We need a 1U horizontal cable duct for 19-inch racks, about 30,000 a year. It's for network installers who have patch cords hanging across the front of their 24-port panels and switches. It sits above or below one of those, takes the cords in from either side and hides them behind a cover. Each of the 24 cords (5.5 to 6 mm thick) needs its own way in from above and from below, and has to stay put while the cover is off. I want room for 20 of the 6 mm cords at any point at 40% fill. They leave at both ends, and also to the back of the rack in at least two places with plugs on, up to 15 mm across.

It mounts to EIA-310: panel 482.6 x 43.65 mm in a 44.45 mm unit, fixings 465.1 mm across and 15.875 mm apart, M6 or 10-32 screws in cage nuts, 450 mm clear between the posts. Keep it within 60 mm in front of the posts and 15 mm behind, and under 450 g. A cord hangs with about 0.7 N, but people lean on them, so it should take 50 N of cords without damage and without sagging into the next unit, cover on or off, and a hand's push of 100 N on its front. The cover must stay on with 20 N resting on it. It goes on and off by hand from the aisle, no tools, under 40 N at an edge, with the rack running and other racks hard against both sides. Dry rooms, up to 50 °C.

We press, fold, weld, machine and paint in house, and we have regular suppliers for moulding, extrusion, castings, springs and fasteners.

---

**What a full rack asks of it**

The rack fixes the width, the height and the screw positions. What remains open is the channel, how it is carried between the posts, and how the cover holds. Three loads matter. Twenty-four cords weigh 24 × 0.7 = 17 N, and the limit case is 50 N on the lower wall. A hand may push on the front with 100 N, and 20 N may rest on the cover. Racks stand side by side, so nothing may depend on room at the ends.

**How deep the channel must be**

Twenty cords of 6 mm at 40% fill need 20 × 28.3 / 0.4 = 1,415 mm². A duct 39.5 mm high leaves about 2.5 mm to each edge of the unit for sag. With 2 mm walls it is 35.5 mm high inside, so it needs 40 mm of clear depth, plus the floor and the latch. I make it 50 mm deep, which gives about 1,600 mm², or 22 cords. Panel, duct, play and cover add up to 1.2 + 50 + 0.3 + 2 = 53.5 mm in front of the posts.

**Steel across the posts, plastic round the cords**

One plastic moulding is the first alternative. The finger tips that hold the cover close the mouth to 23.6 mm over a room of 35.5 mm, so a core could leave only through the ends, with 440 mm of travel. An all-steel duct is the second. It has about 0.047 m² of wall, which weighs 370 g in 1 mm sheet before panel and cover are added, and that breaks the 450 g limit.

So a steel panel carries a PVC duct. Duct and cover weigh about 115 and 69 g, which leaves some 265 g for the panel. A flat panel using all of that would be 2.3 mm thick, and 100 N at mid-length would bend it more than 20 mm (FL³/48EI over 465 mm). Instead I fold 1.2 mm S235 into a channel with flanges 10.5 mm deep. Even at the ovals its second moment is about 450 mm⁴, so the same push bends it 2.2 mm, the short flat ears apart. It weighs about 210 g. The flanges are 438 mm long, so they pass between the posts with 6 mm to spare at each end, and they reach 9.3 mm behind the ears.

**A slot that keeps its cord**

Each wall has 24 slots at 18 mm pitch. They are 8 mm wide, so a 6 mm cord lies loosely. A plain slot of that width would let the cord fall out with the cover off, so two round barbs narrow the mouth to 4.5 mm. I estimate 3 to 5 N to push a cord in or pull it out, still to be tested, against a hanging weight of 0.7 N.

**Getting through to the back**

Two ovals, 120 × 26 mm, pass through duct and panel. One long opening would leave the duct's floor held only by its ends, 404 mm apart. Two leave a 95 mm web in the middle, where the floor can be fixed.

**A cover that comes off forwards**

A cover that only slides on endwise needs 440 mm beside the rack, which isn't there. One that pulls straight off would also come off when cords press on it from inside. So the cover hooks. Each finger ends in a flat tongue that points outward, and the cover's lips overlap the tongues by 2.2 mm with a square holding face. To open it, the hand presses the lower fingers in near one end, peels that edge off and tilts the cover off the upper row.

The lip's back slopes at 50° to the push and the tongue has a 40° bevel. A blunter back, at 70°, would make the skirt 2 mm shorter but would lock at a friction of 0.36; at 50° that takes 0.84.

A row must bend 3.2 mm to clear the lip. If only the fingers bent, from the slots' roots on, the strain would be 3 × 1.9 × 3.2 / (2 × 35.5²) = 0.7%, which rigid PVC takes. I estimate a row's stiffness at 6 N/mm, to be tested. With one edge hooked first, both rows share the bending at 2.1 mm each, so the push on the bevel is 6 × 2.1 × tan(40° + 17°) = 19 N at a friction of 0.3, and about the same on the lip's back. At 0.5 the lip's back needs the most, about 35 N.

The free fingers stand 1 mm further out than the cover lets them. They therefore press outward with 6 N a row and wedge their bevels on a like slope in the cover, which takes up the 0.3 mm of play. The wedge puts 13 N on its two faces, so two rows resist endwise creep with 2 × 13 × 0.3 = 8 N.

**Holding PVC to steel**

Screw heads would catch the cords, and a rivet that swells along its shank would strain the PVC. I use six bought semi-tubular aluminium rivets, 2.5 × 6 mm, with flat heads 0.6 mm thick inside the duct. Their hollow tails roll over on the steel.

Four sit in the web, 72 × 18 mm apart. The 18 mm is set by the mouth: a straight 5 mm anvil at 9 mm from the middle reaches 11.5 mm, and the tongues begin at 11.8 mm. If the duct is made lower against sag, the tongues move in and these rivets must follow. If the upper two took the whole moment of 50 N at the finger tips, each would see 50 × 48 / (2 × 26.75) = 45 N.

The other two are at the ends, in holes 3.8 mm long in the duct. From 20 to 50 °C the PVC outgrows the steel by 202 × 58e-6 × 30 = 0.35 mm there, and the holes allow 0.65 mm each way.

**Making the pieces**

At 30,000 a year the panel suits a progressive die, followed by black powder coat. That asks for one thickness and an inside bend radius of 1 mm. A bare slit between flange and ear could tear in the fold, so a notch 2 mm wide parts them at each flange end. It is 3 mm deep, which reaches past the 2.2 mm that the bend takes up. The rivet holes are 2.8 mm, so a 2.5 mm rivet still passes after coating.

Duct and cover each have one constant section, so both are extruded in rigid black PVC and sawn to 440 mm. The duct's slots, ovals and holes are then routed. A 4 mm cutter passes the 4.5 mm slot mouths. The ovals are cut from the back, since they are wider than the duct's mouth.

**Putting it together**

The panel is coated and cured before any plastic comes near the oven. The duct is laid on it with the openings in line. The rivets go in from inside the duct and are rolled over behind the panel, the middle four first. The cover snaps on last, one edge after the other.

**Check against the brief**

- Rack fit: met. 482.6 × 43.65 mm, fixings 465.1 and 15.875 mm apart, slots 7 mm wide for M6 or 10-32 screws, 438 mm between posts 450 mm apart.
- Depth: met, 53.5 mm of the 60 in front and 9.3 mm of the 15 behind.
- Mass: met as drawn, about 395 g; with the steel support it has still to be worked out, against the 55 g that are left.
- Cord entries and room: met, 24 a wall and 22 cords at 40% fill; the lower duct that the sag calls for must still take 20.
- Cords staying put with the cover off: the mouth is 1 mm narrower than the thinnest cord; force to be tested.
- Ways out: met, two open ends and two ovals 26 mm high, behind a mouth of 23.6 mm, for plugs up to 15 mm.
- 50 N without damage: to be tested. The finger roots see about 11 MPa (50 × 31.5 / 140 mm³), and I expect peaks below 20 MPa against a yield near 50 at room temperature. It is lower at 50 °C, so the test must be run there.
- 50 N without sagging into the next unit: with the cover on the two rows share the load, which leaves about 3 mm plus the panel's own twist, so it is likely to be missed. With the cover off it is missed: about 6.5 mm against 2.5 mm of room. The normal 17 N gives about 2.2 mm when new, which leaves only 0.3 mm for the panel's twist. But it hangs there for years, and 14% of creep uses that up, which PVC will exceed, so I count it as missed too. Before release the lower row needs steel support from the panel that leaves all 24 slots open, a duct and cover made lower to give it room, and a way left for the hand to press the row in. The support's sag and weight, and the panel's twist, have still to be worked out. None of these changes is in the model yet: it still has the 39.5 mm high duct with its cover and rivets to match, and no steel support to hold the lower row or stop the cover's edge.
- 100 N on the front: to be tested for cover and fingers. The panel sees about 160 MPa at mid-length (100 × 465 / 4 × 8.3 / 590 mm⁴), and about 170 with the push at an oval's inner end (100 × 172 × 293 / 465 × 7.1 / 450 mm⁴), against a yield of 235.
- 20 N on the cover: to be tested when new, and missed once the PVC has relaxed. I expect the lower lip to let go at about 24 N, which is a thin margin, and at 24 - 2 × 0.5 × 6 = 18 N when both rows have lost half of their 1 mm preload. The steel support must also stop the cover's lower edge before the lip slips off.
- Cover by hand, under 40 N at an edge: 19 to 35 N expected to put it on, and about 5 N on three fingers to start it off, to be tested. Pressing both whole edges at once would take 60 N or more, so it has to go on one edge at a time.
- 50 °C: met for growth, 0.35 mm against 0.65. The cover's hold is to be tested: the PVC will relax, and the endwise grip may fall by half; there is no detent.

One more weak spot remains. The narrow floor strips beside the ovals have no fixing along them and twist under load, which causes most of the sag. Either the steel support must hold them too, or the ovals, which have 11 mm to spare over a plug, must be made less high to widen them. Neither is in the model yet.

design.py (build123d, millimetres) builds the pieces and their assembly, and ends with product, the parts list, where each made piece names the folder of its shop programs. Its other words: bodies: what moves as one, the first standing still; joins: how the copies of a body hold; joints: a tree, each at 0 in the pose drawn; after: joints that move first; holds_by: the pair that keeps a setting, or hand, or load; flexible: thin and springy; order: each copy with the way it comes from, and how far; show: about six seconds of the product at work; stands: false if it is held, hung or bolted down; mounted: what a wall, door or bench holds; set: formed after fitting; comes_out: pulls right out; limbs: a latch, tab or flap that bends as part of its piece; carries: the load of its use; yearly: how many are made in a year; spec: the ratings, loads, sizes and flows of such a product; turn: leaves its place by turning; tools: tool points with their payload.

FILE: design.py
"""1U horizontal cable duct: a slotted PVC duct with a snap-on cover, riveted to a steel rack panel."""
from math import radians, sin, sqrt, tan

from build123d import *


# Panel; its width, height and ear slots are those of a 19-inch rack, 1U (EIA-310, IEC 60297)
PANEL_L, PANEL_H, SHEET = 482.6, 43.65, 1.2
RACK_PITCH_Y, RACK_PITCH_Z = 465.1, 15.875
EAR_SLOT_L, EAR_SLOT_W = 9.5, 7  # for M6 or 10-32 rack screws
EAR_R, EAR_SLOTS = 3, 3
FLANGE_L, FLANGE_D, BEND_R = 438, 10.5, 1  # the flanges pass between posts 450 apart
NOTCH_W, NOTCH_D = 2, 3  # these part the flanges from the ears, and reach past the bend so that the sheet doesn't tear
FLANGE_R = 0.8  # the flanges' free corners, so that neither punch nor hand meets a point

# Through the panel and the duct's floor
OVALS, OVAL_PITCH, OVAL_L, OVAL_W = 2, 215, 120, 26
END_PITCH = 404  # a rivet at each end
WEB_PITCH_Y, WEB_PITCH_Z = 72, 18  # four rivets between the ovals hold the floor beside both walls
RIVET_D, RIVET_HOLE = 2.5, 2.8
RIVET_BORE = 1.7  # the hollow tail rolls over on the steel, and neither swells nor crushes the PVC
END_SLOT_L = 3.8  # the duct's end holes are oblong, for the PVC to grow with heat
HEAD_D, HEAD_H, TAIL_H, HEAD_R = 4.5, 0.6, 1.2, 0.3
END_RIVETS = GridLocations(END_PITCH, 0, 2, 1).locations
WEB_RIVETS = GridLocations(WEB_PITCH_Y, WEB_PITCH_Z, 2, 2).locations

# Duct; depths count from the back of its floor, heights from its middle
DUCT_L, DUCT_H, DUCT_D = 440, 39.5, 50
WALL, FINGER_T = 2, 1.6  # the floor and a wall's root; a finger tapers to its knee
CORNER_R, KNEE_H, KNEE_R = 2, 38.5, 7
CROOK_Z, CROOK_R = 13.2, 0.5  # a round root where the knee meets the back of the tongue
TONGUE_W, TONGUE_T, HEEL_R = 6, 2, 0.8  # the flat tip of a finger
SLOTS, SLOT_PITCH, SLOT_W, SLOT_ROOT = 24, 18, 8, 12.5
MOUTH_W, BARB_R = 4.5, 1.5  # round barbs at the finger tips keep cords of 5 and more in their slots

# Cover and latch
COVER_H, COVER_T = 38.5, 2
SEAT_Z, LIP_Z = 16.8, 14.6  # a seated tongue's tip, and the edge of the lip that hooks behind it
LEAD_IN = 50
NOSE = 40  # degrees between a tongue's bevel and the push; it wedges on a like slope in the groove
LAND, EDGE_R = 0.4, 0.2  # blunt edges on tongue, lip and skirt
PLAY = 0.3  # in front of a seated tongue
PRELOAD = 1  # the fingers are drawn free; the cover holds each row bent in by this much
PRESS = 4.5  # degrees that a row of fingers bends, from free, to pass the lip

FACE_D, HOOK_D = DUCT_D + PLAY + COVER_T, DUCT_D - TONGUE_T
GROOVE_Z, TIP_Z = COVER_H / 2 - COVER_T, SEAT_Z + PRELOAD
HEEL_Z = TIP_Z - TONGUE_W
BARB_Y, BARB_D = MOUTH_W / 2 + BARB_R, DUCT_D - BARB_R  # a barb's centre
SLOT_END = BARB_D - sqrt((SLOT_W / 2 + BARB_R) ** 2 - BARB_Y ** 2)  # the centre of a slot's round front end

# The length lies along y and the cover faces -x
FRONT = Plane((0, 0, 0), x_dir=(0, -1, 0), z_dir=(-1, 0, 0))  # sketches of length and height
SECTION = Plane((0, 0, 0), x_dir=(-1, 0, 0), z_dir=(0, 1, 0))  # sketches of depth and height
PLAN = Plane((0, 0, 0), x_dir=(0, 1, 0), z_dir=(0, 0, 1))  # sketches of length and depth


def floor_openings():
    """The cable ovals and rivet holes that panel and duct share."""
    with BuildSketch() as openings:
        with GridLocations(OVAL_PITCH, 0, OVALS, 1):
            SlotOverall(OVAL_L, OVAL_W)
        with Locations(*END_RIVETS, *WEB_RIVETS):
            Circle(RIVET_HOLE / 2)
    return openings.sketch


def make_panel():
    """Origin: the middle of the face that bears on the rack's posts."""
    with BuildPart() as panel:
        with BuildSketch(FRONT):
            RectangleRounded(PANEL_L, PANEL_H, EAR_R)
            Rectangle(FLANGE_L, PANEL_H, mode=Mode.SUBTRACT)
            with GridLocations(RACK_PITCH_Y, RACK_PITCH_Z, 2, EAR_SLOTS):
                SlotOverall(EAR_SLOT_L, EAR_SLOT_W, mode=Mode.SUBTRACT)
            with GridLocations(FLANGE_L + NOTCH_W, PANEL_H, 2, 2):
                Rectangle(NOTCH_W, 2 * NOTCH_D, mode=Mode.SUBTRACT)
        extrude(amount=SHEET)
        # The channel between the ears, its flanges turned to the rear
        with BuildSketch(SECTION):
            with BuildLine():
                rear, top = SHEET - FLANGE_D, PANEL_H / 2
                FilletPolyline((rear, top), (SHEET, top), (SHEET, -top), (rear, -top), radius=BEND_R + SHEET)
                offset(amount=SHEET, side=Side.RIGHT)
            make_face()
        extrude(amount=FLANGE_L / 2, both=True)
        fillet(panel.edges().filter_by(Axis.Z).group_by(Axis.X)[-1], FLANGE_R)
        with BuildSketch(FRONT):
            add(floor_openings())
        extrude(amount=SHEET, mode=Mode.SUBTRACT)
    return panel.part


def symmetric_section(start, corners, end):
    """A section from the corners (depth, height, radius) of its upper half, between two depths on its middle line."""
    with BuildSketch() as section:
        with BuildLine():
            FilletPolyline((start, 0), *[corner[:2] for corner in corners], (end, 0),
                           radius=[corner[2] for corner in corners])
            Line((end, 0), (start, 0))
        make_face()
        mirror(about=Plane.XZ)
    return section.sketch


def duct_section():
    """Floor, tapered wall, a knee that slopes like the cover's lip, and a bevelled tongue that points outward."""
    def knee(z, inside=0):
        return HOOK_D - (z - CROOK_Z) / tan(radians(LEAD_IN)) - inside / sin(radians(LEAD_IN)), z

    return symmetric_section(0, [
        (0, DUCT_H / 2, CORNER_R), (*knee(KNEE_H / 2), KNEE_R), (*knee(CROOK_Z), CROOK_R),
        (HOOK_D, TIP_Z, EDGE_R), (HOOK_D + LAND, TIP_Z, EDGE_R),
        (DUCT_D, TIP_Z - (TONGUE_T - LAND) * tan(radians(NOSE)), EDGE_R), (DUCT_D, HEEL_Z, HEEL_R),
        (*knee(HEEL_Z, FINGER_T), HEEL_R), (*knee(KNEE_H / 2 - FINGER_T, FINGER_T), KNEE_R - FINGER_T),
        (WALL, DUCT_H / 2 - WALL, CORNER_R)], WALL)


def cord_slot():
    """A slot with round ends, open at the front between two barbs."""
    radius = SLOT_W / 2
    end, barb = Vector(0, SLOT_END), Vector(BARB_Y, BARB_D)
    neck = end + (barb - end).normalized() * radius
    with BuildSketch() as slot:
        with BuildLine():
            RadiusArc((0, SLOT_ROOT), (radius, SLOT_ROOT + radius), -radius)
            Line((radius, SLOT_ROOT + radius), (radius, SLOT_END))
            RadiusArc((radius, SLOT_END), neck, -radius)
            RadiusArc(neck, (BARB_Y, DUCT_D), BARB_R)
            Polyline((BARB_Y, DUCT_D), (BARB_Y, FACE_D), (0, FACE_D))
            mirror(about=Plane.YZ)
        make_face()
    return slot.sketch


def make_duct():
    """Origin: the middle of the back of the floor."""
    with BuildPart() as duct:
        with BuildSketch(SECTION):
            add(duct_section())
        extrude(amount=DUCT_L / 2, both=True)
        with BuildSketch(PLAN):
            with GridLocations(SLOT_PITCH, 0, SLOTS, 1):
                add(cord_slot())
        extrude(amount=DUCT_H, both=True, mode=Mode.SUBTRACT)
        with BuildSketch(FRONT):
            add(floor_openings())
            with Locations(*END_RIVETS):
                SlotOverall(END_SLOT_L, RIVET_HOLE)
        extrude(amount=WALL, mode=Mode.SUBTRACT)
    return duct.part


def cover_section():
    """A flat face with two skirts, each with a lip that turns inward and a groove in which the tongues wedge."""
    def seat(depth):
        return depth, SEAT_Z - (depth - lip - LAND) * tan(radians(NOSE))

    lip, edge_z = HOOK_D - FACE_D, COVER_H / 2 - LAND
    skirt = lip - LAND - (edge_z - LIP_Z) / tan(radians(LEAD_IN))
    return symmetric_section(0, [
        (0, COVER_H / 2, EDGE_R), (skirt, COVER_H / 2, EDGE_R), (skirt, edge_z, EDGE_R),
        (lip - LAND, LIP_Z, EDGE_R), (lip, LIP_Z, EDGE_R), (lip, GROOVE_Z, EDGE_R),
        (lip + 2 * LAND, GROOVE_Z, EDGE_R), (*seat(lip + 2 * LAND), EDGE_R), (*seat(-COVER_T), EDGE_R)], -COVER_T)


def make_cover():
    """Origin: the middle of the front face."""
    with BuildPart() as cover:
        with BuildSketch(SECTION):
            add(cover_section())
        extrude(amount=DUCT_L / 2, both=True)
    return cover.part


def make_rivet():
    """As set: the flat head bears on z = 0, the hollow tail is rolled over behind the panel."""
    grip = WALL + SHEET
    with BuildPart() as rivet:
        with BuildSketch(Plane.XY):
            Circle(HEAD_D / 2)
        extrude(amount=HEAD_H)
        with BuildSketch(Plane.XY):
            Circle(RIVET_D / 2)
        extrude(amount=-grip)
        with BuildSketch(Plane.XY.offset(-grip)):
            Circle(HEAD_D / 2)
            Circle(RIVET_BORE / 2, mode=Mode.SUBTRACT)
        extrude(amount=-TAIL_H)
        levels = rivet.edges().filter_by(GeomType.CIRCLE).group_by(Axis.Z)
        fillet(levels[0] + levels[-1], HEAD_R)
    return rivet.part


MID_Z = PANEL_H / 2
FLEX_D = WALL + CORNER_R  # a wall bends about its corner with the floor
TILT = 12  # degrees that the cover swings on its upper lip, until its lower edge is clear

if __name__ == "__main__":
    panel, duct, cover, rivet = make_panel(), make_duct(), make_cover(), make_rivet()
    floor = Location((-SHEET - WALL, 0, MID_Z)) * FRONT.location
    assembly = Compound(children=[
        Location((0, 0, MID_Z)) * panel,  # Panel-1
        Location((-SHEET, 0, MID_Z)) * duct,  # Duct-1
        Location((-SHEET - FACE_D, 0, MID_Z)) * cover,  # Cover-1
        *[floor * place * rivet for place in WEB_RIVETS + END_RIVETS],  # Rivet
    ])

rivets = [f"Rivet-{n + 1}" for n in range(len(WEB_RIVETS + END_RIVETS))]

product = {
    "name": "1U horizontal cable duct with cover",
    "yearly": 30000,
    "pieces": {
        "Panel": {"folder": "panel", "material": "mild steel S235", "finish": "black paint"},
        "Duct": {"folder": "duct", "material": "PVC", "finish": "black plastic", "flexible": True},
        "Cover": {"folder": "cover", "material": "PVC", "finish": "black plastic"},
        "Rivet": {"bought": "thin flat head semi-tubular rivet 2.5 x 6", "material": "aluminium 5052-H32",
                  "finish": "black paint", "set": True},
    },
    "bodies": {"frame": ["Panel-1", "Duct-1", *rivets], "cover": ["Cover-1"]},
    "joins": [[name, "Panel-1", "stake"] for name in rivets],
    "limbs": [
        {"name": name, "of": "Duct-1",
         "box": [[-FACE_D, -PANEL_L / 2, min(0, side * DUCT_H)], [-FLEX_D, PANEL_L / 2, max(0, side * DUCT_H)]],
         "at": [-SHEET - FLEX_D, 0, MID_Z + side * (DUCT_H - WALL) / 2], "axis": [0, -side, 0], "range": [0, PRESS]}
        for name, side in (("upper fingers", 1), ("lower fingers", -1))],
    # With the lower fingers pressed in, the cover tilts off to the front; where there is room it also slides off endwise
    "joints": [{"name": "cover", "type": "turn-slide", "on": "frame", "moves": "cover",
                "at": [-SHEET - HOOK_D, 0, MID_Z + LIP_Z], "axis": [0, 1, 0],
                "range": {"slide": [0, DUCT_L], "turn": [0, TILT]}, "after": {"lower fingers": PRESS},
                "comes_out": True, "holds_by": ["Cover-1", "upper fingers"]}],
    "order": [
        {"put": ["Panel-1"]},
        {"put": ["Duct-1"], "from": [-1, 0, 0], "travel": 20},
        {"put": rivets, "from": [-1, 0, 0], "travel": 60},
        {"put": ["Cover-1"], "from": [-1, 0, 0], "travel": 20},
    ],
    "show": [
        {"move": {"lower fingers": PRESS}, "seconds": 0.5},
        {"move": {"cover.turn": TILT}, "seconds": 0.7},
        {"move": {"cover.turn": 0}, "seconds": 0.7},
        {"move": {"lower fingers": 0}, "seconds": 0.5},
        {"move": {"cover.slide": DUCT_L / 2}, "seconds": 1.8},
        {"move": {"cover.slide": 0}, "seconds": 1.8},
    ],
    "stands": False,
    "mounted": ["Panel-1"],
    "carries": [{"on": ["Duct-1"], "newtons": 50},
                {"on": ["Cover-1"], "newtons": 20}],  # cords from the unit above, or a resting hand
    "spec": {
        "size": [FACE_D + FLANGE_D, PANEL_L, PANEL_H],
        "mates": [["Panel-1", "rack 19 1U"]],
        "loads": [{"on": "Cover-1", "newtons": 100, "way": [1, 0, 0], "at": [-SHEET - FACE_D, 0, MID_Z]}],  # a hand's push
        # First the cover and the cords are taken off by hand, and the rack's own four screws undone
        "swap": {"pull": [-1, 0, 0], "grip": "Duct-1", "tools": True},
    },
}
